**Kick-off memo: driverless mining haul truck**

Open-pit mines that work round the clock lose hours to shift changes and want haulage that runs without a driver. We will build them a diesel-fuelled rear-dump haul truck that drives itself between shovel and crusher. Plan for 150 trucks a year.

**Load and size**
- Payload 290 t of blasted ore, about 1.8 t/m³ loose. Empty mass 210 t.
- Width no more than 9.6 m, for the haul roads.
- Side edges of the load bed no higher than 7.9 m, for the shovels.
- Turning circle over the tyres under 33 m.

**Duty**
- Climb long 8 % ramps loaded, with 2 % rolling resistance, at 10 km/h or more.
- Come down the same ramps loaded at 20 km/h without using the friction brakes, and park on them.
- Reach 60 km/h on the level.
- Raise the full load to dump in 26 s or less.
- Work a 12-hour shift between fuel stops, at 45 % mean engine load.
- Dust, rain and rock spilled by the shovel are normal.

**It must fit**
- The mines' stock of 53/80R63 tyres on 36.00/5.0-63 rims: 3.8 m in diameter, 1.34 m wide.

**People**
- A driver must be able to take over for service moves, protected in a roll-over to ISO 3471.
- The upper deck needs a stair 600 mm clear, as in ISO 14122-3, and edge rails at least 1 m high.
- Someone on the ground, or in the driver's seat, must be able to stop the truck.
- It must see obstacles ahead and behind, and keep satellite reception with the load bed down.

**Cost**
- Works cost no more than 3.5 million euros a truck, tyres included. Tooling has to pay back at 150 a year.

Processes and suppliers are open. Please come back with a layout, the load cases behind it, and a plain verdict on each target.

## Design

**What 500 tonnes asks for**

Payload and empty truck make 500 t, and about 6 t of fuel, oil and coolant comes on top. I work with 505 t. An 8 % ramp with 2 % rolling resistance needs 0.10 × 505 × 9.81 = 495 kN at the tyres. Coming down, 6 % is left to hold: 297 kN, or 1650 kW at 20 km/h. That heat is continuous, so it shapes the drive.

Four tyres would carry 126 t each; six carry 84 t. I use two in front and two pairs behind. The duals stand 1600 mm apart, which leaves 260 mm between tyres and makes the truck 8.27 m wide over them.

**Wheelbase and turning circle**

The wheelbase is 6350 mm. With the outer wheel at 29°, the outer tyre runs at 6350 / sin 29° + 1745 = 14.8 m, a circle of 29.7 m. At the same lock, a 7500 mm wheelbase would need 34.4 m and miss the target. The payload's middle lies 1470 mm ahead of the rear axle, so 67 t of it rests on the front wheels. I estimate that a third of the gross weight is in front, about 820 kN a wheel.

**Drive: electric motors in the wheels**

A gearbox, shaft and differential would be more efficient, but they would need a separate retarder for the 1650 kW. Electric wheel motors retard as well as drive, so I take those. A 2014 kW diesel turns an alternator, and each rear wheel pair has a 950 kW induction motor.

- Two planetary stages give 32.62 : 1. At 3100 rpm that is 95 rpm at the wheel, or about 64 km/h on a tyre pressed to a radius of 1.8 m.
- The ramp needs 495 × 1.9 / 2 = 470 kN·m a side, taken at the unpressed radius to be safe. The drive gives 460 continuously and 910 at peak.
- Braking power goes to a fan-cooled 4000 kW resistor grid on the right of the deck.
- Each motor shaft has a spring-applied parking brake of 25 kN·m. Two hold 2 × 25 × 32.62 / 1.9 = 858 kN, against 396 kN of slope.

Motors, gear sets, wet disc brakes, bearings, struts and cylinders are bought. Each rear rim is clamped by 36 M30 bolts. At 350 kN of preload and a friction of 0.2 they grip 2.52 MN, against 1.6 MN at worst from standing load and peak torque.

**Frame and suspension**

Cast frame nodes would save welds, but large patterns and castings sit badly with the cost aim at 150 trucks. The frame is therefore S355 plate and stock section: two box rails 300 mm wide, with 25 mm webs and 60 mm flanges. The rear struts push up with about 70 % of the 3300 kN on the rear axle. Ahead of them the rails are 870 mm deep for 1700 mm, and at the end of that length 2.3 MN gives 3.9 MN·m, or 111 MPa in two rails of 17.6 million mm³ each. From there they deepen to 1.5 m, just ahead of the body's pads.

In front, wishbones would take the room that the tyres need at full lock. Each nitrogen-over-oil strut is also the kingpin. Its rod is pressed into a cast steel knuckle whose spindle is one with the boss, so no weld lies between the hub and the strut. At the spindle's root, 820 kN × 0.71 m gives about 51 MPa standing.

The rear axle is a rolled shell with a nose. A spherical bearing at the nose takes traction and about 30 % of the weight, one lateral link steadies the axle sideways, and two struts carry the rest. Pins come in three diameters, 80, 120 and 200 mm, in 42CrMo4, hardened and ground.

**Steering**

Two 180/90 mm cylinders at 19 MPa push and pull with 846 kN together, on a lever of 0.49 m: about 410 kN·m straight ahead. Levers shorten toward lock, where about 356 kN·m is left. I estimate 2 × 0.7 × 820 kN × 1.34 m / 4 = 385 kN·m to turn both wheels on dry ground at a standstill, so the truck may have to creep when it steers near lock.

**A wide, low body**

The ore fills 161 m³. The edge height rules out a tall body, so I use the width. The body is 8.67 m wide over its straps, and its sides top out at 7.12 m. A mean depth of 2.5 m over 6.5 m of floor and 8.1 m of width holds about 130 m³; the tail and the heap take the rest.

Flat sides with square lower corners need posts all along them. I roll the lower edge to a 900 mm radius, so that the shell is stiff by its shape, and six straps a side are enough. Floor plates are 15 mm wear steel of 450 HB, the front wall 12 and the sides 10. The double-curved front corners could be pressed, but at 300 a year the press tools work against the cost aim. They are sand cast, and 20 mm thick because cast steel is softer.

A canopy reaches forward from the front wall over cab and cabinets. The wall, canopy and floor plates are cut to suit our table, which costs extra seams.

**Raising the load**

The hinge is 900 mm behind the axle. Payload and body weigh on it with about 7.6 MN·m. Two three-stage cylinders at 17.2 MPa give 3123 kN × 2.86 m = 8.9 MN·m. The bore steps down on the way, so I check each change, with the load's middle taken 1.75 m above the hinge:

- at 19° of tip: 6.4 MN·m against about 5.4
- at 38°: 3.1 against 2.7, with nothing yet slid out

The pump's 930 L/min fills the cylinders' 358 L in 23 s. At 58° the floor stands at 45.5° and the tail at 31°.

**The driver's cab**

ISO 3471 asks for a side load of 6 N/kg: 1.26 MN on 210 t. Acting 1.74 m above the feet, on posts 1.64 m apart, it lifts a corner with 1.26 × 1.74 / 1.64 / 2 = 0.67 MN. Sheet-metal deck cannot take that. Each 180 mm post stands on a 30 mm floor, and four M30 bolts of grade 10.9 (1864 kN proof) tie it to a foot over a solid bearer. The bearers are bolted to a cross girder and to the front beam.

**Air, cables and hoses**

The cooling air for the wheel motors and the control cabinet, 340 m³/min, enters through a dust separator above the deck. Two 355 mm hoses feed the axle and two of 180 mm the control cabinet: 5.67 m³/s through 0.249 m² is 23 m/s. Three power cables to each motor follow the rails and enter the axle box through a rubber transit, with a free length between frame and axle for its movement. Exhausts leave on the right, lagged from the collar to just short of their mouths. Ahead of the collar, looms pass close to them and still need heat shields.

**Seeing and stopping**

Radars and a laser scanner stand on the bumper, and three radars look back from the tail. Two antennas stand on masts ahead of the canopy, at 8.2 m, above its 7.55 m crown. Two stop buttons, one on the bumper 1.47 m from the ground and one on the outside of the cab just behind its door, cut drive, hoist and engine, and apply the brakes.

**Building and servicing it**

Weld the frame and bore its lugs in line. Bolt each wheel motor up complete, then hang the axle. Fit the front corners, slide the power module in from the front on its subframe, and add tanks, deck, cabinets and cab. Wheels follow, then the body, then cables and hoses. For service, two slings hold the raised body to the axle.

**Check against the brief**

- Payload 290 t: volume by estimate; to be tested.
- Empty mass 210 t: missed. It is about 209 t dry and 215 t with fluids. About 5 t has to come out of the frame's and body's plate; where, the load cases must show, and thinner floors wear out sooner.
- Width: met, 8.67 m. Side edge: met, 7.12 m.
- Turning circle: met, 29.7 m over the tyres. The masts sweep about 34 m.
- Ramp speed: about 12 km/h with 85 % of engine power at the wheels. Torque is 2 % over the continuous rating at the unpressed radius, and 3 % under it at 1.8 m (495 × 1.8 / 2 = 446 kN·m). Motor heat on long ramps is to be tested.
- Descent and parking: met by calculation.
- Top speed: met empty, about 64 km/h by the gearing. Loaded, 99 kN of rolling resistance takes 1650 kW at 60 km/h, of about 1710 kW at the wheels and before air drag. At a drag coefficient of 1, that takes about 0.6 × 8.2 m × 7 m × 16.7³ = 160 kW more, so it stays near 57 km/h, to be tested: does the mine need 60 loaded?
- Dump time: met, 23 s by pump flow.
- Shift: about 3100 L above the suction cock at 216 L/h is 14 h; to be tested.
- Tyres: fit; their maker must confirm 84 t at speed.
- ISO 3471: sized by hand for the side load on 210 t; at 215 t it is about 2 % higher. The vertical and lengthwise loads are still to be checked, and the whole is to be tested.
- Stair: met, 600 mm clear from the bumper up; the steps from the ground to the bumper are 460 mm wide. Rails: 1.06 m high, but missed in places. None stands for about half a metre on each side of the air duct at the rear edge, nor round the hood's top, which opens off the landing. Rails at least 1 m high have to close the gaps beside the duct and the way from the landing onto the hood's top. Beside the grid, the hoops on its lid serve as the rail, 0.88 + 0.42 = 1.30 m above the deck. The stair's 48° pitch and the rail height fall outside the rest of ISO 14122-3.
- Stopping: provided from the ground at a standing truck. Missed at a moving one, since the bumper's button lies in its path: people on foot need a radio stop that does the same. Missed from the driver's seat, where only the pedals are in reach: the cab's stop button is outside, and one has to be added at the console.
- Sensing and reception: provided; to be tested.
- Cost: not costed. It has to be priced before tooling is ordered. Welded plate, cast corners and shared pins serve it.

Weak spots I accept: sticky ore may hang on the 31° tail. The air duct ends 5 mm above the blower, and that gap still needs a soft seal. Near the struts' stops, beyond the rated 6.5° of roll, an outer tyre rubs its flap and fender. The steel fender can cut a loaded tyre until it bursts, so it has to be cut back until it clears at the stops. The cast body corners and horns, and the hubs' wheel faces, need checking for shrinkage.

**Next steps**

None of this is in the model that follows yet; 1 and 2 hold up its release.

1. Add the rails, both stops, the heat shields and the air duct's seal, and trim the fender.
2. Take out the 5 t, and check the cab's vertical and lengthwise loads and the castings' shrinkage.
3. Settle price and loaded speed.

design.py (build123d, millimetres) builds the pieces and their assembly, and ends with product, the parts list, where each made piece names the folder of its shop programs. Its other words: bodies: what moves as one, the first standing still; joins: how the copies of a body hold; joints: a tree, each at 0 in the pose drawn; stops: copies that meet at the end of a range; loops: pins that close a linkage; couples: gears, screws, belts and cables; rolls: how it runs on the floor; cables: drawn only; order: each copy with the way it comes from, and how far; show: about six seconds of the product at work; along: threaded on before the wire is fixed; carries: the load of its use; yearly: how many are made in a year; spec: the ratings, loads, sizes and flows of such a product; drives: what moves each axis; tools: tool points with their payload. Part 1 of 8:

FILE: design.py
"""Driverless diesel-electric rear-dump truck: 290 t payload, 210 t empty.

x points forward, y to the left, z up. The origin is on the floor under the rear axle.
Of each pair of copies, the first is on the right side.
"""

import math
from functools import cache

from build123d import *


SIDES = (-1, 1)
AHEAD, LEFT, UP = Vector(1, 0, 0), Vector(0, 1, 0), Vector(0, 0, 1)
STANDING = (Align.CENTER, Align.CENTER, Align.MIN)

# ---- Main sizes
WHEELBASE, AXLE_Z, TYRE_R = 6350, 1900, 1900
FRONT_WHEEL_Y, INNER_WHEEL_Y, OUTER_WHEEL_Y = 3075, 1865, 3465
KINGPIN_Y = 2000
HINGE = (-900, 3950)  # the body's pins, x and z
NOSE = (2350, 1500)  # the rear axle's ball, x and z
TIP_ANGLE, INNER_LOCK, OUTER_LOCK, AXLE_ROLL = 58, 40, 29, 6.5  # at full tip the floor stands at 45.5 degrees, and the tail at 31
FRONT_BUMP, FRONT_DROOP = 110, 218  # the loaded front strut in its stroke of 328
REAR_BUMP, REAR_DROOP = 94, 145  # the loaded rear strut in its stroke of 239
AXLE_PITCH, AXLE_YAW = [-1.5, 2.4], 3.9  # the pitch is the struts' stroke; the lateral link yaws the axle as it rolls
DECK_Z = 4558

# ---- Fastenings and fits
CLEAR = {4: 4.5, 8: 9, 10: 11, 12: 13.5, 16: 17.5, 20: 22, 24: 26, 30: 33, 36: 39}  # bolt holes, ISO 273
HEX = {8: (13, 5.3), 10: (16, 6.4), 12: (18, 7.5), 16: (24, 10), 20: (30, 12.5), 24: (36, 15), 30: (46, 18.7), 36: (55, 22.5)}  # ISO 4017: across flats, height
# Every bolt is set with thread locker, and every flange that holds oil with flange sealant; neither is drawn
ROOT_GAP = 0.1  # between curved faces that are welded
CLAMP_HOLE = 8.5  # holds a piece down on the mill
PAD, PAD_T, FOOT_T, STUD = 100, 30, 12, 25  # units stand on welded pads that are tapped M20
AIM_SPAN = 210  # two bolts keep the heading of what is aimed
PIN_PLAY, GRIND_STOCK, LEAD_IN, DRILL_POINT = 0.04, 0.25, 1, 118  # the pins are g6 in their bearings
FLAP_T, FLAP_HOLE, FLAP_STRIP = 15, 12, ("rect", 50, 5)
FLAP_CLAMP = FLAP_T + FLAP_STRIP[2]
# Pins by diameter: gap between the lugs, lug thickness, head diameter, lug radius
PINS = {80: (130, 40, 105, 95), 120: (130, 50, 150, 135), 200: (170, 60, 240, 200)}
# Spherical bearings by bore (ISO 12240-1: GEH 80, GEH 120, GEH 200): ball, spacer sleeve, outer ring's diameter and width
BALLS = {80: (115, 88, 130, 50), 120: (180, 138, 210, 70), 200: (275, 220, 320, 100)}
NOSE_GAP = 190  # leaves the nose's eye room to roll; outside, its fork is as wide as the body's hinges
NOSE_LUG_T = PINS[200][1] - (NOSE_GAP - PINS[200][0]) / 2
BEARING_PRESS, DOWEL_PRESS = 0.07, 0.02  # interference, on the diameter
PILOT_PLAY, SLIDE_PLAY = 0.2, 0.06  # clearance of a pilot and of a cone that is set, on the diameter
RUBBER_PRESS = 0.08  # grommets and transits are drawn as they sit, squeezed
EYE_SEAT = {d: round(sizes[2] - BEARING_PRESS, 2) for d, sizes in BALLS.items()}
PIN_HEAD, PIN_CAP, PIN_END_PLAY, GREASE_BORE, GREASE_OUTLET = 22, 20, 0.5, {80: 14, 120: 14, 200: 16}, 10
PIN_FLAT, KEEPER, KEEPER_L, KEEPER_PLAY = 2, ("rect", 35, 20), 100, 0.3  # the flat on a pin's head stands PIN_FLAT over its shank
SPOT_FACE, SPOT_DEPTH = 40, 2  # DIN 974-2, for an M20 head on a casting
SHIM_T = 2  # a pack of leaves that sets a hub's bearings is drawn as one ring


# ---- Places
def at(point, z=UP, x=None):
    """The place at a point whose z axis, and if need be x axis, are given."""
    z = Vector(z).normalized()
    return Location(Plane(point, x_dir=x or (LEFT if abs(z.X) > 0.99 else AHEAD - z * z.X), z_dir=z))


def side(y):
    """For a plate drawn in x and z, with its middle at y."""
    return at((0, y, 0), -LEFT)


def across(x, s=1):
    """For a plate drawn in y and z, with its middle at x; s = -1 turns it to the right side."""
    return at((x, 0, 0), AHEAD * s, LEFT * s)


def level(z, s=1):
    """For a plate drawn in x and y, with its middle at z; s = -1 turns it over to the right side."""
    return at((0, 0, z), UP * s)


def wheel_axis(x, s):
    """For a wheel's pieces, whose z is the distance out from the truck's middle."""
    return at((x, 0, AXLE_Z), LEFT * s)


def polar(r, angle):
    return r * math.cos(math.radians(angle)), r * math.sin(math.radians(angle))


def circle_of(r, count, start=0):
    return [polar(r, start + 360 * k / count) for k in range(count)]


def seats(place, points, z, way=1):
    """Places of bolts whose heads bear at height z of a place, and look along way."""
    return [place * at((x, y, z), UP * way) for x, y in points]


def height_at(line, x):
    (x0, z0), (x1, z1) = next((a, b) for a, b in zip(line, line[1:]) if a[0] <= x <= b[0])
    return z0 + (z1 - z0) * (x - x0) / (x1 - x0)


def stretch(line, x0, x1):
    """The part of a line of points from x0 to x1."""
    return [(x0, height_at(line, x0)), *[p for p in line if x0 < p[0] < x1], (x1, height_at(line, x1))]


def inset(line, by):
    """A line of points moved to its left."""
    normals = [Vector(a[1] - b[1], b[0] - a[0]).normalized() for a, b in zip(line, line[1:])]
    moved = [Vector(p) + (m + n) * by / (1 + m.dot(n)) for p, m, n in zip(line, normals[:1] + normals, normals + normals[-1:])]
    return [(p.X, p.Y) for p in moved]


# ---- Outlines: counter-clockwise lists of (x, y), or of (x, y, r) for a point that an arc reaches, turning left if r > 0
def rect(x0, y0, x1, y1):
    return [(x0, y0), (x1, y0), (x1, y1), (x0, y1)]


def centred(w, h):
    return rect(-w / 2, -h / 2, w / 2, h / 2)


def disc(d):
    return [(*p, d / 2) for p in circle_of(d / 2, 4)]


def ear(before, centre, r, after):
    """The round end of a lug, between its tangents to two points."""
    angles = []
    for (x, y), way in ((before, 1), (after, -1)):
        dx, dy = x - centre[0], y - centre[1]
        angles.append(math.degrees(math.atan2(dy, dx) + way * math.acos(r / math.hypot(dx, dy))))
    sweep = (angles[1] - angles[0]) % 360
    first, middle, last = [(centre[0] + dx, centre[1] + dy) for dx, dy in (polar(r, angles[0] + sweep * f) for f in (0, 0.5, 1))]
    return [first, (*middle, r), (*last, r)]


def track(moves, offset=0):
    """The points of a line that starts along x: a length runs straight on, (angle, radius) turns left. offset lies to its left."""
    here, heading, points = Vector(0, 0), 0, [(0, offset)]
    for move in moves:
        if isinstance(move, tuple):
            here += Vector(polar(move[1], heading + 90)) + Vector(polar(move[1], heading + move[0] - 90))
            heading += move[0]
        else:
            here += Vector(polar(move, heading))
        p = here + Vector(polar(offset, heading + 90))
        points.append((p.X, p.Y, move[1] - offset) if isinstance(move, tuple) else (p.X, p.Y))
    return points


def backward(points):
    """An open line of points and arcs, run the other way."""
    return [points[-1][:2], *[(*a[:2], -b[2]) if len(b) == 3 else a[:2] for a, b in zip(points[-2::-1], points[::-1])]]


def band(moves, t):
    """The section of a sheet of thickness t about a track."""
    return track(moves, -t / 2) + backward(track(moves, t / 2))


def sketch(points, plane=Plane.XY):
    with BuildSketch(plane) as face:
        if all(len(p) == 2 for p in points):
            Polygon(*points, align=None)
        else:
            with BuildLine():
                for a, b in zip(points, points[1:] + points[:1]):
                    RadiusArc(a[:2], b[:2], -b[2]) if len(b) == 3 else Line(a[:2], b[:2])
            make_face()
    return face.sketch


# ---- The forms that the pieces start from
def bores(points, z, d, depth, way=-1):
    """Holes along z, each as (mouth, direction, diameter, depth)."""
    return [((x, y, z), UP * way, d, depth) for x, y in points]


def drill(holes):
    """The metal that such holes take away."""
    return [Solid.make_cylinder(d / 2, depth, Plane(mouth, z_dir=way)) for mouth, way, d, depth in holes]


def plate(outline, t, holes=(), windows=(), blind=()):
    """A flat plate about z = 0, with holes (x, y, d) and windows (x, y, width, height, corner radius)."""
    with BuildPart() as part:
        with BuildSketch(Plane.XY.offset(-t / 2)):
            add(sketch(outline))
            for size in {hole[2:] for hole in (*holes, *windows)}:
                with Locations(*[hole[:2] for hole in (*holes, *windows) if hole[2:] == size]):
                    Circle(size[0] / 2, mode=Mode.SUBTRACT) if len(size) == 1 else RectangleRounded(*size, mode=Mode.SUBTRACT)
        extrude(amount=t)
        if blind:
            add(drill(blind), mode=Mode.SUBTRACT)
    return part.part


def sized(points, d):
    return [(x, y, d) for x, y in points]


def corner_radius(wall):
    """Of a hollow section, outside."""
    return min(1.5 * wall, 55)


def profile(section, plane=Plane.XY):
    """A stock section: ("box", w, h, wall), ("tube", d, wall), ("rect", w, h), ("round", d) or ("channel", w, h, wall)."""
    kind, *size = section
    with BuildSketch(plane) as face:
        if kind == "box":
            RectangleRounded(size[0], size[1], corner_radius(size[2]))
            RectangleRounded(size[0] - 2 * size[2], size[1] - 2 * size[2], corner_radius(size[2]) - size[2], mode=Mode.SUBTRACT)
        elif kind == "channel":
            Rectangle(size[0], size[1], align=(Align.CENTER, Align.MIN))
            with Locations((0, size[2])):
                Rectangle(size[0] - 2 * size[2], size[1], align=(Align.CENTER, Align.MIN), mode=Mode.SUBTRACT)
        elif kind == "rect":
            Rectangle(*size)
        else:
            Circle(size[0] / 2)
            if kind == "tube":
                Circle(size[0] / 2 - size[1], mode=Mode.SUBTRACT)
    return face.sketch


def bar(section, length, mitres=(0, 0), holes=()):
    """A sawn length along z; a mitre moves its end by tan(angle) * x."""
    over = 2 * section[1]
    with BuildPart() as part:
        extrude(profile(section, Plane.XY.offset(-over)), amount=length + 2 * over, dir=UP)
        for z, angle, keep in zip((0, length), mitres, (Keep.TOP, Keep.BOTTOM)):
            split(bisect_by=Plane((0, 0, z), z_dir=(-math.tan(math.radians(angle)), 0, 1)), keep=keep)
        if holes:
            add(drill(holes), mode=Mode.SUBTRACT)
    return part.part


def bent(section, points, radius):
    """A tube bent along points, or a flat bar bent in the x-y plane, in which its first size lies."""
    start, heading = Vector(points[0]), (Vector(points[1]) - Vector(points[0])).normalized()
    with BuildPart() as part:
        with BuildLine() as path:
            FilletPolyline(*points, radius=radius)
        sweep(profile(section, Plane(start, x_dir=UP.cross(heading), z_dir=heading)), path.wire())
    return part.part


def rolled(moves, t, width, holes=(), opening=None):
    """A sheet rolled about z along a track. An opening (angle, width) lies in the middle of a single arc."""
    with BuildPart() as part:
        extrude(sketch(band(moves, t), Plane.XY.offset(-width / 2)), amount=width, dir=UP)
        if opening:
            angle, r = moves[0]
            rays = [polar(2 * r, angle / 2 - 90 + way * opening[0] / 2) for way in SIDES]
            extrude(sketch([(0, r), *[(x, r + y) for x, y in rays]]), amount=opening[1] / 2, both=True, mode=Mode.SUBTRACT)
        if holes:
            add(drill(holes), mode=Mode.SUBTRACT)
    return part.part


def turned(outline, holes=()):
    """An outline of (radius, z) turned about z."""
    with BuildPart() as part:
        revolve(sketch(outline, Plane.XZ), Axis.Z)
        if holes:
            add(drill(holes), mode=Mode.SUBTRACT)
    return part.part


def pilot(d, root, tip):
    """The outline of a spigot from its root to its chamfered tip."""
    return [(d / 2, root), (d / 2, tip - math.copysign(LEAD_IN, tip - root)), (d / 2 - LEAD_IN, tip)]


def block(x0, x1, y0, y1, z0, z1):
    return Solid.make_box(x1 - x0, y1 - y0, z1 - z0, Plane((x0, y0, z0)))


def rod(start, way, d, length):
    return Solid.make_cylinder(d / 2, length, Plane(start, z_dir=way))


def casing(adds, cuts=()):
    """The outside of a bought unit."""
    with BuildPart() as part:
        add(list(adds))
        if cuts:
            add(list(cuts), mode=Mode.SUBTRACT)
    return part.part


def stud():
    """The M20 stud by which a small unit is screwed to its pad."""
    return rod((0, 0, -STUD), UP, 20, STUD)


def footed(adds, span, cuts=()):
    """A unit on a foot bar along x, with two holes for M20 bolts."""
    return casing([block(-span / 2 - 40, span / 2 + 40, -50, 50, 0, FOOT_T), *adds], [*drill(bores(feet(span), FOOT_T, CLEAR[20], FOOT_T)), *cuts])


def feet(span):
    return [(-span / 2, 0), (span / 2, 0)]


def pads(place, points=((0, 0),)):
    """Places of the pads under a unit."""
    return seats(place, points, -PAD_T / 2)


@cache
def make_pad():
    return plate(centred(PAD, PAD), PAD_T, [(0, 0, 20)])


def aimed(adds, cuts=(), reach=40):
    """A unit that looks along x, on a foot along y with two holes for M20 bolts."""
    holes = bores([(y, x) for x, y in feet(AIM_SPAN)], FOOT_T, CLEAR[20], FOOT_T)
    return casing([block(-40, reach, -AIM_SPAN / 2 - 25, AIM_SPAN / 2 + 25, 0, FOOT_T), *adds], [*drill(holes), *cuts])


@cache
@cache
def make_bolt(d, length):
    flats, high = HEX[d]
    with BuildPart() as part:
        with BuildSketch():
            RegularPolygon(flats / 2, 6, major_radius=False)
        extrude(amount=high)
        Cylinder(d / 2, length, align=(Align.CENTER, Align.CENTER, Align.MAX))
    return part.part


def flap_strip(length, bolts):
    """Clamps a flap's edge; bolts are measured from its start."""
    return bar(FLAP_STRIP, length, holes=[((0, -FLAP_STRIP[2] / 2, z), LEFT, CLEAR[10], FLAP_STRIP[2]) for z in bolts])


def lug(outline, pin, d, clamps, holes=(), t=None):
    """A plate of a pin's fork, bored for it."""
    return plate(outline, t or PINS[d][1], [(*pin, d), *sized(clamps, CLAMP_HOLE), *holes])


def fork(middle, d):
    """Where the middles of the two lugs of a fork lie."""
    return [middle + s * (PINS[d][0] + PINS[d][1]) / 2 for s in SIDES]


# ================================================================ Frame
RAIL_Y, RAIL_W, RAIL_WEB, RAIL_FLANGE = 800, 300, 25, ("rect", 60, 250)
RAIL_IN, RAIL_OUT = RAIL_Y - RAIL_W / 2, RAIL_Y + RAIL_W / 2
TAIL_X, RAIL_HIGH, RAIL_LOW, RAIL_FRONT, BELLY = -1350, 3650, 2780, 2190, 1320
BUMPER, BUMPER_X, BUMPER_HALF = ("box", 800, 300, 20), 10390, 2700
BUMPER_Z, BUMPER_FACE = BELLY + BUMPER[2], BUMPER_X + BUMPER[1]
RAIL_TOP = [(TAIL_X, RAIL_HIGH), (2300, RAIL_HIGH), (5500, RAIL_FRONT), (9150, RAIL_FRONT), (9900, BUMPER_Z), (BUMPER_X, BUMPER_Z)]
RAIL_BOTTOM = [(TAIL_X, RAIL_LOW), (700, RAIL_LOW), (4300, BELLY), (BUMPER_X, BELLY)]  # deepest under the body's pads
RAIL_SEAMS = [TAIL_X, 1500, 2950, 4420, 7410, BUMPER_X]  # plates fit the cutting table
TOP_FLANGES = [stretch(inset(RAIL_TOP, -RAIL_FLANGE[1] / 2), *x) for x in ((TAIL_X, 4000), (4000, 8600), (8600, BUMPER_X))]
BOTTOM_FLANGES = [stretch(inset(RAIL_BOTTOM, RAIL_FLANGE[1] / 2), *x) for x in ((TAIL_X, 2600), (2600, 8000), (8000, BUMPER_X))]
FLANGE_BEND = 500
RAIL_WEBS = [side(s * RAIL_Y + k * (RAIL_W - RAIL_WEB) / 2) for s in SIDES for k in SIDES]
RAIL_MIDDLES = [side(s * RAIL_Y) for s in SIDES]
TAIL_TUBE, TAIL_TUBE_AT = ("tube", 500, 30), (-950, 3215)
TORQUE_TUBE, TORQUE_TUBE_AT, TORQUE_HALF, DROP_T = ("tube", 500, 40), (2950, 1500), 1340, 30
SKIM_STOCK = {500: 5, 750: 10}  # by diameter, on the radius of a heavy tube that is machined to size: as rolled, its diameter strays by 1%
HOIST_Y, HOIST_FOOT = 1200, (2800, 1950)
STRUT_X, STRUT_TOP, STRUT_FOOT = -1000, 2560, 1300  # the rear struts' pins
LINK_Z, LINK_ENDS = 2950, (-400, 450)  # the lateral link's pins, on the axle and on the frame
COLLAR_HALF, COLLAR_T, COLLAR_IN, COLLAR_OUT, COLLAR_KNEE, COLLAR_Z = 250, 25, 1130, 1650, 2700, 3900
COLLAR_BEAM, LOWER_BEAM = ("box", 550, 450, 20), ("box", 550, 300, 30)
COLLAR_INSIDE = [(RAIL_IN + 60, RAIL_FRONT), (COLLAR_IN, 3000), (COLLAR_IN, COLLAR_Z)]
COLLAR_WRAP, COLLAR_HIP = ("rect", COLLAR_T, 2 * (COLLAR_HALF - COLLAR_T)), 1500
COLLAR_WRAP_LINE = inset([(COLLAR_INSIDE[0][0] + 6, RAIL_FRONT + 11.65), *COLLAR_INSIDE[1:]], -COLLAR_T / 2)
STRUT_PAD_T, STRUT_FLANGE_T, STRUT_SPIGOT = 60, 75, 200
STRUT_BOLTS = [(WHEELBASE + s * 315, 2780 + 90 * k) for s in SIDES for k in range(13)]
STRUT_SPIGOTS, PAD_CLAMPS = [(WHEELBASE, z) for z in (2870, 3770)], [(WHEELBASE + s * 375, z) for s in SIDES for z in (2825, 3815)]
FRAME_TOP = COLLAR_Z + COLLAR_BEAM[2]
POST, FRONT_BEAM, UPRIGHT_X, UPRIGHT_T, UPRIGHT_OUT = ("box", 300, 300, 16), ("box", 300, 250, 20), 8950, 25, 3200
POST_X, HOOD_Y = UPRIGHT_X - POST[1] / 2, 1700
DECK_BOLTS = {WHEELBASE: (1370, 1510), POST_X: (1370, 1510, 2810, 2950)}  # by beam, the bolts' distances from the middle
SUBFRAME_Y, SUBFRAME_BOLTS = 480, (WHEELBASE - 150, WHEELBASE + 150, BUMPER_X + 80, BUMPER_X + 180)
CLEANER_Y, CLEANER_Z, CLEANER_BOLTS = 2850, 3750, [(-300, 430), (300, 430), (-150, -645), (150, -645)]
FRONT_FLAP_Y, FRONT_FLAP_BOLTS = (2150, 3200), [(y, 3250) for y in (2400, 2950)]
HOOD_BOLTS = [(HOOD_Y - 70, z) for z in (2000, 3000, 4000)]
INTAKE, INTAKE_X, INTAKE_END = ("tube", 280, 8), 8250, 1100
EXHAUST, EXHAUST_BEND, EXHAUST_Y, EXHAUST_Z, EXHAUST_OUT = ("tube", 250, 8), 500, -975, (3715, 3350), -3500
EXHAUST_START, HANGER_T, LAGGING_T = WHEELBASE + COLLAR_HALF, 15, 45
EXHAUST_LINE = [(0, 0, 0), (-730, 0, 0), (-1410, -300, 425), (-1990, EXHAUST_OUT - EXHAUST_Y, 425)]
EXHAUST_AT = [Pos(EXHAUST_START - back, EXHAUST_Y, z) * Rot(-roll, 0, 0) for z, back, roll in zip(EXHAUST_Z, (0, 290), (0, 3))]
STEER_Z, STEER_ANCHOR, ANCHOR_STUB_T, ANCHOR_HALF = 1085, (6450, 220), 30, 130
CRANK_Z, PUMP_X, PUMP_BOLTS = 2600, 4100, circle_of(170, 4, 45)
TANK_Y, TANK_PLATE_T = 1550, 30  # the hoists' foot pins come out between their lugs and the tanks
TANK_ARM, TANK_ARM_X, RAIL_DIAPHRAGM = ("box", 300, 300, 20), 3600, ("channel", 300, RAIL_FLANGE[2], 20)
DIAPHRAGM_ENDS = [inset(RAIL_BOTTOM, RAIL_FLANGE[1]), inset(RAIL_TOP, -RAIL_FLANGE[1])]
TANK_BOLTS = [(x, z) for x in (3080, TANK_ARM_X) for z in (1850, 2350, 2850)]


def rail_side(k):
    return plate(stretch(RAIL_BOTTOM, *RAIL_SEAMS[k : k + 2]) + stretch(RAIL_TOP, *RAIL_SEAMS[k : k + 2])[::-1], RAIL_WEB)


def make_rail_bottom_rear():
    return bent(RAIL_FLANGE, BOTTOM_FLANGES[0], FLANGE_BEND)


def make_rail_bottom_middle():
    return bent(RAIL_FLANGE, BOTTOM_FLANGES[1], FLANGE_BEND)


def make_rail_bottom_front():
    return bar(RAIL_FLANGE, BUMPER_X - BOTTOM_FLANGES[2][0][0])


def make_rail_side_tail():
    return rail_side(0)


def make_rail_side_hump():
    return rail_side(1)


def make_rail_side_slope():
    return rail_side(2)


def make_rail_side_collar():
    return rail_side(3)


def make_rail_side_front():
    return rail_side(4)


def make_rail_top_rear():
    return bent(RAIL_FLANGE, TOP_FLANGES[0], FLANGE_BEND)


def make_rail_top_middle():
    return bent(RAIL_FLANGE, TOP_FLANGES[1], FLANGE_BEND)


def make_rail_top_front():
    return bent(RAIL_FLANGE, TOP_FLANGES[2], FLANGE_BEND)


def make_rail_end():
    return plate(rect(RAIL_IN + 10, RAIL_LOW + 15, RAIL_OUT - 10, RAIL_HIGH - 15), RAIL_WEB, [(RAIL_Y, 3200, 30)])


def make_tail_tube():
    return bar(TAIL_TUBE, 2 * RAIL_IN)


def make_lower_beam():
    taps = [((x - WHEELBASE, -LOWER_BEAM[2] / 2, RAIL_IN + s * SUBFRAME_Y), LEFT, 20, LOWER_BEAM[3]) for x in SUBFRAME_BOLTS[:2] for s in SIDES]
    return bar(LOWER_BEAM, 2 * RAIL_IN, holes=taps)


def make_bumper():
    tapped = [*[(x, s * SUBFRAME_Y) for x in SUBFRAME_BOLTS[2:] for s in SIDES], *SENSOR_FEET, *HOOD_FEET, *STAIR_FEET, *LADDER_FEET]
    return bar(BUMPER, 2 * BUMPER_HALF, holes=[((x - BUMPER_X - BUMPER[1] / 2, -BUMPER[2] / 2, BUMPER_HALF + y), LEFT, 20, BUMPER[3]) for x, y in tapped])


def make_bumper_end():
    return plate(rect(BUMPER_X + 10, BELLY + 10, BUMPER_FACE - 10, BUMPER_Z - 10), 10)


def make_drop_plate():
    """Hangs the torque tube under a rail; it is bored for it."""
    rear, front = (2300, 2750), (3420, 2400)
    clamps = [(TORQUE_TUBE_AT[0] + x, TORQUE_TUBE_AT[1] + z) for x, z in circle_of(310, 4, 45)]
    return plate([rear, *ear(rear, TORQUE_TUBE_AT, 360, front), front, (3100, 2750)], DROP_T, [(*TORQUE_TUBE_AT, TORQUE_TUBE[1] + 2 * ROOT_GAP), *sized(clamps, CLAMP_HOLE)])


def tube_lug(pin, d, t=None):
    """A ring on the torque tube, with an ear for a pin."""
    ring, r = 340, PINS[d][3]
    dx, dy = pin[0] - TORQUE_TUBE_AT[0], pin[1] - TORQUE_TUBE_AT[1]
    way, spread = math.degrees(math.atan2(dy, dx)), math.degrees(math.acos((ring - r) / math.hypot(dx, dy)))
    on = lambda centre, radius, angle: tuple(c + v for c, v in zip(centre, polar(radius, way + angle)))
    outline = [on(pin, r, -spread), (*on(pin, r, 0), r), (*on(pin, r, spread), r), on(TORQUE_TUBE_AT, ring, spread), (*on(TORQUE_TUBE_AT, ring, 180), ring), (*on(TORQUE_TUBE_AT, ring, -spread), ring)]
    return lug(outline, pin, d, [on(TORQUE_TUBE_AT, 300, a) for a in (-35, 35, 130, 230)], [(*TORQUE_TUBE_AT, TORQUE_TUBE[1] + 2 * ROOT_GAP)], t)


def make_nose_lug():
    return tube_lug(NOSE, 200, NOSE_LUG_T)


GUSSET_ANGLE, GUSSET_T, GUSSET_TIP = 15, 30, 650  # to each side of the nose's pin, and past it


def make_nose_gusset():
    """Stays a nose lug on the torque tube against the axle's side load."""
    root = TORQUE_TUBE[1] / 2 + ROOT_GAP
    return plate([(root, 0), (GUSSET_TIP, 0), (GUSSET_TIP, 20), (root, 300)], GUSSET_T)


def gusset_place(s, angle):
    x, z = polar(1, 180 + angle)
    return at((TORQUE_TUBE_AT[0], s * (PINS[200][0] / 2 + PINS[200][1]), TORQUE_TUBE_AT[1]), Vector(x, 0, z).cross(LEFT * s), (x, 0, z))


def make_torque_tube():
    """Its outside is machined, for the ten bored plates that pass over it."""
    return bar(TORQUE_TUBE, 2 * TORQUE_HALF)


def make_torque_tube_cap():
    return plate(disc(TORQUE_TUBE[1] - 20), 10)


def make_hoist_foot_lug():
    return tube_lug(HOIST_FOOT, 120)


def make_hinge_lug():
    rear, front = (TAIL_X + 60, RAIL_HIGH), (HINGE[0] + 550, RAIL_HIGH)
    return lug([rear, front, *ear(front, HINGE, PINS[200][3], rear)], HINGE, 200, [(HINGE[0] + x, RAIL_HIGH + 60) for x in (-270, -90, 130, 350)])


def make_strut_top_lug():
    rear, front, pin = (STRUT_X - 280, RAIL_LOW), (STRUT_X + 280, RAIL_LOW), (STRUT_X, STRUT_TOP)
    return lug([front, rear, *ear(rear, pin, PINS[120][3], front)], pin, 120, [(STRUT_X + x, RAIL_LOW - 50) for x in (-190, -70, 70, 190)])


def make_link_frame_lug():
    """Reaches from flange to flange of the rail."""
    low, high, pin = (RAIL_IN, RAIL_LOW + 20), (RAIL_IN, RAIL_HIGH - 20), (LINK_ENDS[1], LINK_Z)
    return lug([low, high, *ear(high, pin, PINS[120][3], low)], pin, 120, [(RAIL_IN - 45, LINK_Z + z) for z in (-100, 20, 140, 260)])


def make_collar_face():
    """A mouse hole clears the rail's edge."""
    mouse_hole = [(RAIL_OUT + y, RAIL_FRONT + z) for y, z in ((-20, 0), (0, 20), (20, 0), (0, -20))]
    outside = [*mouse_hole, (RAIL_OUT, COLLAR_HIP), (COLLAR_OUT, COLLAR_KNEE), (COLLAR_OUT, COLLAR_Z)]
    return plate(outside + COLLAR_INSIDE[::-1], COLLAR_T)


def make_collar_inner_wrap():
    return bent(COLLAR_WRAP, COLLAR_WRAP_LINE, FLANGE_BEND)


HIP_WAY = Vector(0, COLLAR_OUT - RAIL_OUT, COLLAR_KNEE - COLLAR_HIP)


def make_collar_outer_wrap():
    return plate(rect(COLLAR_T * HIP_WAY.Z / HIP_WAY.Y, -COLLAR_WRAP[2] / 2, HIP_WAY.length, COLLAR_WRAP[2] / 2), COLLAR_T)


def make_strut_pad():
    """Its two bores take the strut's spigots, and with them the wheel's load and the braking moment."""
    holes = [*sized(STRUT_BOLTS, 36), *sized(STRUT_SPIGOTS, STRUT_SPIGOT), *sized(PAD_CLAMPS, CLAMP_HOLE)]
    return plate(rect(WHEELBASE - 400, COLLAR_KNEE, WHEELBASE + 400, COLLAR_Z + 50), STRUT_PAD_T, holes)


def deck_support(section, length, bolts, holes=()):
    """A beam across the frame, tapped for the deck."""
    return bar(section, length, holes=[*[((0, -section[2] / 2, run), LEFT, 20, section[3]) for run in bolts], *holes])


def make_collar_beam():
    return deck_support(COLLAR_BEAM, 2 * COLLAR_OUT, [COLLAR_OUT + s * y for s in SIDES for y in DECK_BOLTS[WHEELBASE]])


def make_upright_post():
    return bar(POST, FRAME_TOP - FRONT_BEAM[2] - COLLAR_HIP)


def make_front_beam():
    """One half: the whole is longer than the saw takes, so the two are butt welded"""
    return deck_support(FRONT_BEAM, UPRIGHT_OUT, DECK_BOLTS[POST_X], bearer_holes(FRONT_BEAM, 0))


def make_upright_inner_plate():
    return plate([(RAIL_OUT, BUMPER_Z), (HOOD_Y + 20, 1750), (HOOD_Y + 20, FRAME_TOP - 40), (RAIL_OUT, FRAME_TOP - 40)], UPRIGHT_T, sized(HOOD_BOLTS, 20))


def make_upright_wing():
    outline = [(HOOD_Y + 20, 1750), (2050, 1800), (2200, 2150), (3050, 3030), (UPRIGHT_OUT, 3100), (UPRIGHT_OUT, FRAME_TOP - 40), (HOOD_Y + 20, FRAME_TOP - 40)]
    taps = [*[(CLEANER_Y + y, CLEANER_Z + z, 20) for y, z in CLEANER_BOLTS], *sized(FRONT_FLAP_BOLTS, 10)]
    return plate(outline, UPRIGHT_T, [(CLEANER_Y, CLEANER_Z, INTAKE[1] - 2 * INTAKE[2]), *taps])


def make_intake_stub():
    return bar(INTAKE, UPRIGHT_X - INTAKE_X, (0, 45))


def make_intake_pipe():
    return bar(INTAKE, CLEANER_Y - INTAKE_END, (45, 0))


def make_exhaust_hanger():
    outline = rect(-COLLAR_IN, EXHAUST_Z[1] - 170, EXHAUST_Y + 170, COLLAR_Z)
    return plate(outline, HANGER_T, sized([(EXHAUST_Y, z) for z in EXHAUST_Z], EXHAUST[1] + 2 * ROOT_GAP))


def make_exhaust_pipe():
    return bent(EXHAUST, EXHAUST_LINE, EXHAUST_BEND)


def make_exhaust_lagging():
    """Covers a pipe from the collar to just short of its mouth."""
    before, mouth = map(Vector, EXHAUST_LINE[-2:])
    points = [(-2 * COLLAR_HALF - 10, 0, 0), *EXHAUST_LINE[1:-1], mouth + (before - mouth).normalized() * 150]
    return bent(("tube", EXHAUST[1] + 2 * LAGGING_T, LAGGING_T + RUBBER_PRESS / 2), points, EXHAUST_BEND)


def make_anchor_stub():
    """One laps each wall of the lower beam, and the anchor plates span between the two."""
    flat = LOWER_BEAM[2] / 2 - corner_radius(LOWER_BEAM[3])
    low, middle = STEER_Z - PINS[80][0] / 2 - PINS[80][1] - 10, BELLY + LOWER_BEAM[2] / 2
    half = [(ANCHOR_HALF + 20, low), (300, middle - flat), (300, middle + flat)]
    return plate(half + [(-y, z) for y, z in half[::-1]], ANCHOR_STUB_T)


def make_anchor_plate():
    """Takes both steering cylinders under the collar."""
    x, y, r, (a, b, c, d) = STEER_ANCHOR[0] - WHEELBASE, STEER_ANCHOR[1], PINS[80][3], centred(LOWER_BEAM[1], 2 * ANCHOR_HALF)
    outline = [b, c, *ear(c, (x, y), r, d), d, a, *ear(a, (x, -y), r, b)]
    return lug(outline, (x, y), 80, [(x + s * 80, k * 70) for s in SIDES for k in SIDES], [(x, -y, 80)])


def make_pump_plate():
    outline = [(-RAIL_IN, 2150), (RAIL_IN, 2150), (RAIL_IN, 2700), (250, 2830), (-250, 2830), (-RAIL_IN, 2700)]
    return plate(outline, 30, [(0, CRANK_Z, 200), *[(y, CRANK_Z + z, 20) for y, z in PUMP_BOLTS]])


def make_tank_arm():
    return bar(TANK_ARM, TANK_Y - TANK_PLATE_T - RAIL_OUT)


def make_rail_diaphragm():
    """Stands in a rail from flange to flange; its legs tie both webs, in line with the tank arms' walls."""
    low, high = [height_at(line, TANK_ARM_X) for line in DIAPHRAGM_ENDS]
    slopes = [math.degrees(math.atan(height_at(line, TANK_ARM_X + 1) - height_at(line, TANK_ARM_X))) for line in DIAPHRAGM_ENDS]
    return bar(RAIL_DIAPHRAGM, high - low, slopes)


def make_tank_plate():
    return plate(rect(3010, 1770, TANK_ARM_X + TANK_ARM[1] / 2 + 20, 2930), TANK_PLATE_T, sized(TANK_BOLTS, CLEAR[24]))


# ---- On the bumper: the sensors' housing, the contact bar and the steps
NOSE_HALF, NOSE_BACK, NOSE_FACE, NOSE_LOW, NOSE_TOP, NOSE_T = 1070, 10800, 11470, 1380, 1860, 10
SENSOR_FEET = [(x, s * (NOSE_HALF + 65)) for s in SIDES for x in (10870, 11100)]
CONTACT_BAR, CONTACT_Z = ("box", 100, 120, 6), 1120
STEP_X, STEP_Y, STEP_Z, STEP_TREAD = (10420, 10900), BUMPER_HALF + 10, (660, 930, 1200, 1470), ("box", 120, 50, 5)
HANDRAIL, RAIL_BEND, SOCKET, SOCKET_L = ("tube", 40, 3), 120, ("tube", 60.3, 10), 100
GRAB_HOOP = [(0, 0), (0, 1040), (420, 1040), (420, 0)]


def make_sensor_cheek():
    return plate([(NOSE_BACK, BUMPER_Z), (BUMPER_FACE, BUMPER_Z), (BUMPER_FACE, NOSE_LOW), (NOSE_FACE, NOSE_LOW), (NOSE_FACE, NOSE_TOP), (NOSE_BACK, NOSE_TOP)], NOSE_T)


def make_sensor_floor():
    return plate(rect(BUMPER_FACE, NOSE_T - NOSE_HALF, NOSE_FACE, NOSE_HALF - NOSE_T), NOSE_T)


def make_sensor_mask():
    return plate(rect(-NOSE_HALF, NOSE_LOW, NOSE_HALF, NOSE_TOP), NOSE_T, windows=[(y, 1720, wide, 220, 30) for y, wide in ((-655, 450), (0, 740), (655, 450))])


def make_sensor_visor():
    half = NOSE_HALF + 20
    return plate([(NOSE_BACK, -half), (NOSE_FACE + 20, -half), (NOSE_FACE + 20, half, 9000), (NOSE_BACK, half)], NOSE_T)


def make_sensor_foot():
    return plate(rect(NOSE_BACK + 20, NOSE_HALF, BUMPER_FACE - 40, NOSE_HALF + 110), FOOT_T, sized(SENSOR_FEET[2:], CLEAR[20]))


def make_contact_hanger():
    return plate([(BUMPER_FACE - 330, BELLY), (BUMPER_FACE - 150, CONTACT_Z - 90), (BUMPER_FACE, CONTACT_Z - 90), (BUMPER_FACE, BELLY)], 20)


def make_contact_bar():
    return bar(CONTACT_BAR, 5500)


def make_step_stile():
    return plate(rect(STEP_Y, STEP_Z[0] - 40, STEP_Y + 150, BUMPER_Z - 10), 20)


def make_step_tread():
    return bar(STEP_TREAD, STEP_X[1] - STEP_X[0] - 20)


GRAB_HOOP_AT = [at((BUMPER_FACE - 80, s * (BUMPER_HALF - 60), BUMPER_Z), AHEAD * -s, LEFT * -s) for s in SIDES]


def make_grab_hoop():
    return bent(HANDRAIL, GRAB_HOOP, RAIL_BEND)


# ---- Where the units on the frame stand but for those on the bumper
BATTERY_AT, BATTERY_SPAN = at((10750, -2380, BUMPER_Z + PAD_T)), 620
GREASER_AT, GREASER_SPAN = at((10620, 2380, BUMPER_Z + PAD_T), x=LEFT), 400
HOIST_VALVE_AT, VALVE_SPAN = at((4900, RAIL_IN - PAD_T, 1640), -LEFT), 500
STEER_VALVE_AT = at((4900, -RAIL_IN + PAD_T, 1640), LEFT)
BRAKE_VALVE_AT = at((4560, -RAIL_IN + PAD_T, 2350), LEFT)
FILTER_X, FILTER_Y, FILTER_Z = 3950, 490, 2430
ACCUMULATOR_AT, ACCUMULATOR_SPAN = [at((WHEELBASE + k * (COLLAR_HALF + PAD_T), s * 1400, 3200), AHEAD * k, UP) for s in SIDES for k in SIDES], 1260
RADAR_BACK, RADAR_DIP = 35, 15
FRONT_RADAR_AT = [at((BUMPER_FACE - 165, y, BUMPER_Z + PAD_T)) for y in (-640, 640)]
SCANNER_AT = at((BUMPER_FACE - 90, 0, BUMPER_Z + PAD_T))
RADAR_SHELF = Pos(TAIL_TUBE_AT[0], 0, TAIL_TUBE_AT[1]) * Rot(0, -RADAR_DIP, 0)  # the rear radars look down to the ground behind
REAR_RADAR_AT = [RADAR_SHELF * at((-265, y, 200 + PAD_T), x=polar(1, 180 - y / 20)) for y in (-420, 0, 420)]
BUMPER_STOP_AT = at((BUMPER_FACE + PAD_T, -1950, BELLY + 150), AHEAD)
BODY_SWITCH_AT, LIMIT_SWITCH_AT = [at((x, RAIL_Y, RAIL_HIGH + PAD_T)) for x in (600, TAIL_X + PAD / 2)]
FRAME_FEET = [(BATTERY_AT, BATTERY_SPAN), (GREASER_AT, GREASER_SPAN), (HOIST_VALVE_AT, VALVE_SPAN), (STEER_VALVE_AT, VALVE_SPAN), *[(p, ACCUMULATOR_SPAN) for p in ACCUMULATOR_AT]]
FRAME_FEET += [(BRAKE_VALVE_AT, VALVE_SPAN), *[(p * Rot(0, 0, 90), AIM_SPAN) for p in (*FRONT_RADAR_AT, SCANNER_AT, *REAR_RADAR_AT)]]


def make_radar_shelf():
    """Lies against the back of the tail tube."""
    edge = -math.sqrt((TAIL_TUBE[1] / 2 + ROOT_GAP) ** 2 - 190**2)
    return plate(rect(edge - 200, -RAIL_IN, edge, RAIL_IN), 10)


# ================================================================ Dump body
# It is drawn in u (forward along the floor), y and w (up from the floor's underside).
FLOOR_Z, FLOOR_SLOPE = 4750, 12.5
BODY = Pos(0, 0, FLOOR_Z) * Rot(0, FLOOR_SLOPE, 0)
FLOOR_HALF, STRIP, FLOOR_T, WALL_T, SIDE_T, CANOPY_T, CAST_T = 3400, 1360, 15, 12, 10, 5, 20  # seams suit the cutting table
STRIPS = [k * STRIP for k in range(-2, 3)]
BULGE_R, BULGE_FLAT, SHOULDER_R, SHOULDER_ANGLE, SHOULDER = 900, 30, 250, 50, 235
STRAP, STRAP_PITCH = ("rect", 35, 70), 1220
STRAPS_U = [-2200 + k * STRAP_PITCH for k in range(5)]
CORNER_R, CORNER_LEG = 1275, 450
FLOOR_REAR, CORNER_U = STRAPS_U[0], STRAPS_U[-1] + CORNER_LEG
WALL_U, CAP_W = CORNER_U + CORNER_R, CORNER_R + CORNER_LEG
HORN, HORN_R, TAIL = 1750, 450, 2320
TAIL_KICK = math.degrees(math.atan2(BULGE_R - HORN_R, HORN))
LOWER_Y, UPPER_Y, CREASE_Z, WING_X, SPILL_X = 4040, 4090, 5990, 3770, 5980
SIDE_TOP = [(-2550, 7020), (SPILL_X, 7120)]
TAIL_CUT = (FLOOR_REAR - HORN, 600)  # u and w from which the side's end slopes up to its top
CANOPY_X, CANOPY_Z, CANOPY_R, FASCIA = (4900, 9700), 7550, 13800, 280
CANOPY_ANGLE = math.degrees(math.asin((UPPER_Y - ROOT_GAP) / CANOPY_R))
SILL, RIB_T, FLOOR_RIB_T, RIB_Y, WALL_RIB = ("channel", 300, 450, 25), 30, 50, (RAIL_Y, 2200), 250
HOIST_HEAD_UW = (2250, -330)
BODY_EAR_T, BUSH_D, BUSH_FLANGE, BUSH_L = 150, 230, 7, 80  # the flanges leave 6 of end play in each fork, for the welded ears' scatter
REST_X, REST_T = (1050, 2200), 20
SLING_D, SLING_Y, SLING_W, SLING_HOLE, MIDDLE_RIB_H = 32, 480, -310, 70, 400
FLAP_X, FLAP_Z, FLAP_BAR, FLAP_Y = 2100, 3850, ("box", 100, 100, 10), (1600, 4030)
FLAP_MIDDLES, FLAP_BOLTS, FLAP_HALF = (2280, 3470), (-350, 350), 560


def tilted(u, w):
    """x and z of a point of the body."""
    p = (BODY * Pos(u, 0, w)).position
    return p.X, p.Z


def floor_line(w, x):
    """The height at x of the line w above the floor."""
    return FLOOR_Z + w / math.cos(math.radians(FLOOR_SLOPE)) - x * math.tan(math.radians(FLOOR_SLOPE))


def floor_reach(w, z):
    """The x at which that line has the height z."""
    return (floor_line(w, 0) - z) / math.tan(math.radians(FLOOR_SLOPE))


def wall_height(u, z):
    """The w at which the line u has the height z."""
    return (z - FLOOR_Z + u * math.sin(math.radians(FLOOR_SLOPE))) / math.cos(math.radians(FLOOR_SLOPE))


def bulge(t, r=BULGE_R):
    """The middle line of the round lower edge: up from the floor, then in over the shoulder."""
    return [(90, r - t / 2), BULGE_FLAT, (SHOULDER_ANGLE, SHOULDER_R - t / 2), SHOULDER]


def shoulder_w(y):
    """Where a wall at y stands on the shoulder."""
    out, high = track(bulge(0))[-1]
    return high + (FLOOR_HALF + out - y) / math.tan(math.radians(SHOULDER_ANGLE)) + ROOT_GAP


def under_canopy(y):
    return CANOPY_Z - CANOPY_R + math.sqrt((CANOPY_R - CANOPY_T) ** 2 - y * y) - ROOT_GAP

def along_side(u, s, out=0, w=0):
    """For a section of the lower edge, at u on the side s."""
    return BODY * at((u, s * (FLOOR_HALF + out), w), AHEAD * s, LEFT * s)


def on_arch(x, angle):
    """For a rolled canopy plate that starts at that angle from the crown."""
    return Pos(x, 0, CANOPY_Z - CANOPY_R) * Rot(-angle, 0, 0) * at((0, 0, CANOPY_R - CANOPY_T / 2), -AHEAD, LEFT)


HOIST_HEAD = tilted(*HOIST_HEAD_UW)
TAIL_PLANE = BODY * Pos(FLOOR_REAR, 0, FLOOR_T) * Rot(0, TAIL_KICK, 0)
WALL_PLANE = BODY * across(WALL_U - WALL_T / 2)
FRONT_CURVE = [(90, CORNER_R - FLOOR_T / 2)]
CANOPY_ARC = [(2 * CANOPY_ANGLE / 3, CANOPY_R - CANOPY_T / 2)]
CANOPY_ROW, CANOPY_EAR, CANOPY_EAR_ARC = (CANOPY_X[1] - CANOPY_X[0]) / 4, 900, [(3, CANOPY_R - CANOPY_T / 2)]
STRAP_ARC = [(90, BULGE_R + ROOT_GAP + STRAP[1] / 2), BULGE_FLAT + 30]
HORN_STRAP_R = BULGE_R - (BULGE_R - HORN_R) * (STRAP_PITCH - STRAP[2] / 2) / HORN
HORN_STRAP_ARC = [(90, HORN_STRAP_R + ROOT_GAP + STRAP[1] / 2), BULGE_FLAT + 30]
CHAMFER = [Vector(3500, UPPER_Y - 10), Vector(WALL_U - WALL_T, FLOOR_HALF)]  # the front corner above its casting, in u and y
CHAMFER_WAY = (CHAMFER[1] - CHAMFER[0]).normalized()


def make_sill():
    """It lies open side up: the diaphragms are welded in before the floor closes it."""
    return bar(SILL, CORNER_U - FLOOR_REAR - 2 * SILL[3])


def make_sill_cap():
    return plate(rect(RAIL_IN, -SILL[2], RAIL_OUT, 0), SILL[3])


RIBS_U = [FLOOR_REAR + FLOOR_RIB_T / 2, *STRAPS_U[1:]]
DIAPHRAGMS_U = sorted([*RIBS_U[1:], -1150, -640, -300])  # at each rib but the rearmost, and over the ends and the middle of the hinge ear


def make_sill_diaphragm():
    """It also stands in the frame's rails, behind the tip of each collar face"""
    return plate(rect(RAIL_IN + SILL[3], SILL[3] - SILL[2], RAIL_OUT - SILL[3], 0), FLOOR_RIB_T)


def make_middle_rib():
    """Two slings are shackled to the rear one. Their free ends are stowed on the third, and are pinned to the axle while the body is up for service."""
    return plate(rect(-RAIL_IN, -MIDDLE_RIB_H, RAIL_IN, 0), FLOOR_RIB_T, sized([(s * SLING_Y, SLING_W) for s in SIDES], SLING_HOLE))


def make_floor_rib():
    return plate([(RAIL_OUT, 0), (RAIL_OUT, -420), (1400, -400), (FLOOR_HALF, -STRAP[1]), (FLOOR_HALF, 0)], FLOOR_RIB_T)


def make_floor_plate():
    return plate(rect(0, -STRIP / 2, (CORNER_U - FLOOR_REAR) / 2, STRIP / 2), FLOOR_T)


def make_tail_rib():
    run, rise = polar(TAIL - 150, TAIL_KICK)
    top = FLOOR_T - FLOOR_T / math.cos(math.radians(TAIL_KICK))
    return plate([(FLOOR_REAR, top), (FLOOR_REAR - run, rise + top), (FLOOR_REAR - run, rise - 70), (FLOOR_REAR, -SILL[2] + 30)], RIB_T)


def make_tail_plate():
    return plate(rect(-TAIL, -600, 0, 600), FLOOR_T)


def make_tail_edge_plate():
    flare, edge = BULGE_R - HORN_R, FLOOR_HALF - ROOT_GAP
    return plate([(-TAIL, 3000), (0, 3000), (0, edge), (-math.hypot(HORN, flare), edge + flare)], FLOOR_T)


def make_front_curve():
    return rolled(FRONT_CURVE, FLOOR_T, STRIP)


def make_side_curve():
    return rolled(bulge(WALL_T), WALL_T, STRAP_PITCH)


def corner_sweep(section, leg=CORNER_LEG):
    """A section of (w, outward) led along the floor, round the front corner and up the wall."""
    with BuildPart() as part:
        with BuildLine() as path:
            FilletPolyline((-leg, -CORNER_R), (CORNER_R, -CORNER_R), (CORNER_R, leg), radius=CORNER_R)
        sweep(sketch(section, Plane((-leg, -CORNER_R, 0), x_dir=LEFT, z_dir=AHEAD)), path.wire())
    return part.part


def upended(outline):
    """An outline of (outward, w) about the middle of the cast wall, as (w, outward)."""
    return [(p[1] + CAST_T / 2, p[0], *[-r for r in p[2:]]) for p in outline]


def make_body_corner():
    return corner_sweep(upended(band(bulge(CAST_T), CAST_T)))


def horn_section(outline, z):
    """The horn's section z behind the last strap of the floor; outline gives its points from its radius."""
    lift = (BULGE_R - HORN_R) * z / HORN
    return sketch(outline(BULGE_R - lift), Plane((lift, lift + CAST_T / 2, z)))


def horn_end():
    """The plane that slopes from the horn's tip to the top of the side."""
    top = (BODY.inverse() * Pos(SIDE_TOP[0][0], 0, SIDE_TOP[0][1])).position
    return Plane((0, TAIL_CUT[1], HORN), z_dir=(0, top.X - TAIL_CUT[0], top.Z - TAIL_CUT[1]))


@cache
def make_tail_horn_right():
    with BuildPart() as part:
        loft([horn_section(lambda r: band(bulge(CAST_T, r), CAST_T), z) for z in (0, HORN)], ruled=True)
        split(bisect_by=horn_end(), keep=Keep.BOTTOM)
    return part.part


def make_tail_horn_left():
    return mirror(make_tail_horn_right(), Plane.XY)


def make_strap():
    return rolled(STRAP_ARC, *STRAP[1:])


def make_horn_strap():
    return rolled(HORN_STRAP_ARC, *STRAP[1:])


def wall_plate(y0, y1):
    """A strip of the front wall, arched to the canopy."""
    top = lambda y: wall_height(WALL_U - WALL_T, under_canopy(y))
    return plate([(y0, CORNER_R), (y1, CORNER_R), (y1, top(y1)), (y0, top(y0), CANOPY_R)], WALL_T)


def make_wall_middle_plate():
    return wall_plate(-STRIP / 2, STRIP / 2)


def make_wall_inner_plate():
    return wall_plate(STRIP / 2, 3 * STRIP / 2)


def make_wall_outer_plate():
    return wall_plate(3 * STRIP / 2, FLOOR_HALF)


def make_corner_cap():
    rim = [(WALL_U - p[1], FLOOR_HALF + p[0], *p[2:]) for p in track(bulge(0))]
    return plate([*rim, (CHAMFER[0].X, LOWER_Y - 40), (WALL_U - 40, FLOOR_HALF)], WALL_T)


def make_corner_plate():
    wide, tops = (CHAMFER[1] - CHAMFER[0]).length, [wall_height(p.X, under_canopy(p.Y + 10)) for p in CHAMFER]
    return plate([(0, CAP_W + WALL_T), (wide, CAP_W + WALL_T), (wide, tops[1]), (0, tops[0])], WALL_T)


LOWER_W, UPPER_W, CREASE_BAR, LOWER_SEAM = shoulder_w(LOWER_Y), shoulder_w(UPPER_Y), 40, 1500


def make_lower_side_rear():
    tip, top = floor_reach(LOWER_W, CREASE_Z + 20), CREASE_Z + CREASE_BAR
    return plate([(tip, CREASE_Z + 20), (LOWER_SEAM, floor_line(LOWER_W, LOWER_SEAM)), (LOWER_SEAM, top), (tip, top)], SIDE_T)


def make_lower_side_front():
    top, post = CREASE_Z + CREASE_BAR, WALL_U - LOWER_W
    end = CHAMFER[0].X + (LOWER_Y + SIDE_T - CHAMFER[0].Y) * CHAMFER_WAY.X / CHAMFER_WAY.Y
    steps = [(post - 20, LOWER_W), (post, LOWER_W + 20), (post, CAP_W + WALL_T), (end, CAP_W + WALL_T), (end, wall_height(end, top))]
    return plate([(LOWER_SEAM, floor_line(LOWER_W, LOWER_SEAM)), *[tilted(*p) for p in steps], (LOWER_SEAM, top)], SIDE_T)


CREASE_X, CREASE_SECTION = floor_reach(LOWER_W, CREASE_Z), ("rect", CREASE_BAR, CREASE_BAR)


def make_crease_bar():
    return bar(CREASE_SECTION, WING_X - CREASE_X)


UPPER_SIDES = [side(s * (UPPER_Y + SIDE_T / 2)) for s in SIDES]
UPPER_SEAMS = [-400, 2500, 5400, 7500]
WING_Z, WING_TOP = (6400, 6590, 6655), 6935  # the wing's lower edge at its seams and at its tip


def side_top(x):
    return x, height_at(SIDE_TOP, x)


LIFT_HOLE, LIFT_AT = 100, [(x, side_top(x)[1] - 320) for x in (-1230, 2780)]


def make_upper_side_tail():
    slope = horn_end().z_dir
    tip = tilted(TAIL_CUT[0] + (UPPER_W - TAIL_CUT[1]) * slope.Y / slope.Z, UPPER_W)
    return plate([tip, (UPPER_SEAMS[0], floor_line(UPPER_W, UPPER_SEAMS[0])), side_top(UPPER_SEAMS[0]), SIDE_TOP[0]], SIDE_T, sized(LIFT_AT[:1], LIFT_HOLE))


def make_upper_side_middle():
    rear, front = UPPER_SEAMS[:2]
    return plate([(rear, floor_line(UPPER_W, rear)), (floor_reach(UPPER_W, CREASE_Z), CREASE_Z), (front, CREASE_Z), side_top(front), side_top(rear)], SIDE_T)


def make_upper_side_front():
    rear, front = UPPER_SEAMS[1:3]
    return plate([(rear, CREASE_Z), (WING_X, CREASE_Z), (front, WING_Z[0], -8000), side_top(front), side_top(rear)], SIDE_T, sized(LIFT_AT[1:], LIFT_HOLE))


def make_wing_root():
    rear, front = UPPER_SEAMS[2:]
    return plate([(rear, WING_Z[0]), (front, WING_Z[1], -22000), (front, WING_TOP), (SPILL_X + 60, WING_TOP), SIDE_TOP[1], side_top(rear)], SIDE_T)


def make_wing_tip():
    return plate([(UPPER_SEAMS[3], WING_Z[1]), (CANOPY_X[1], WING_Z[2]), (CANOPY_X[1], WING_TOP), (UPPER_SEAMS[3], WING_TOP)], SIDE_T)


TOP_RAIL, TOP_RAIL_L, END_RAIL = ("box", 200, 100, 8), 3315, ("box", 100, 80, 8)
TOP_WAY = Vector(SIDE_TOP[1][0] - SIDE_TOP[0][0], 0, SIDE_TOP[1][1] - SIDE_TOP[0][1])
END_WAY = Vector(tilted(*TAIL_CUT)[0] - SIDE_TOP[0][0], 0, tilted(*TAIL_CUT)[1] - SIDE_TOP[0][1])


def on_side_edge(s, way, section, start):
    """For a rail outside the side, under its edge, that runs that way from the top corner."""
    down = way.cross(LEFT) * math.copysign(1, -way.X)
    return at((SIDE_TOP[0][0], s * (UPPER_Y + SIDE_T + section[2] / 2), SIDE_TOP[0][1]), way, down) * Pos(section[1] / 2, 0, start)


def make_top_rail():
    return bar(TOP_RAIL, TOP_RAIL_L)


def make_end_rail():
    return bar(END_RAIL, 500, (30, -45))


def make_lifting_eye():
    """Rings a hole through the side, for the 95 pin of a bow shackle that straddles the top rail."""
    return plate(disc(220), 30, [(0, 0, LIFT_HOLE)])


RAIL_BRACKET, RAIL_BRACKET_RUN = (240, 140, 15), 2740


def make_rail_bracket():
    return plate(centred(*RAIL_BRACKET[:2]), RAIL_BRACKET[2], windows=[(s * 55, 0, 60, 80, 10) for s in SIDES])
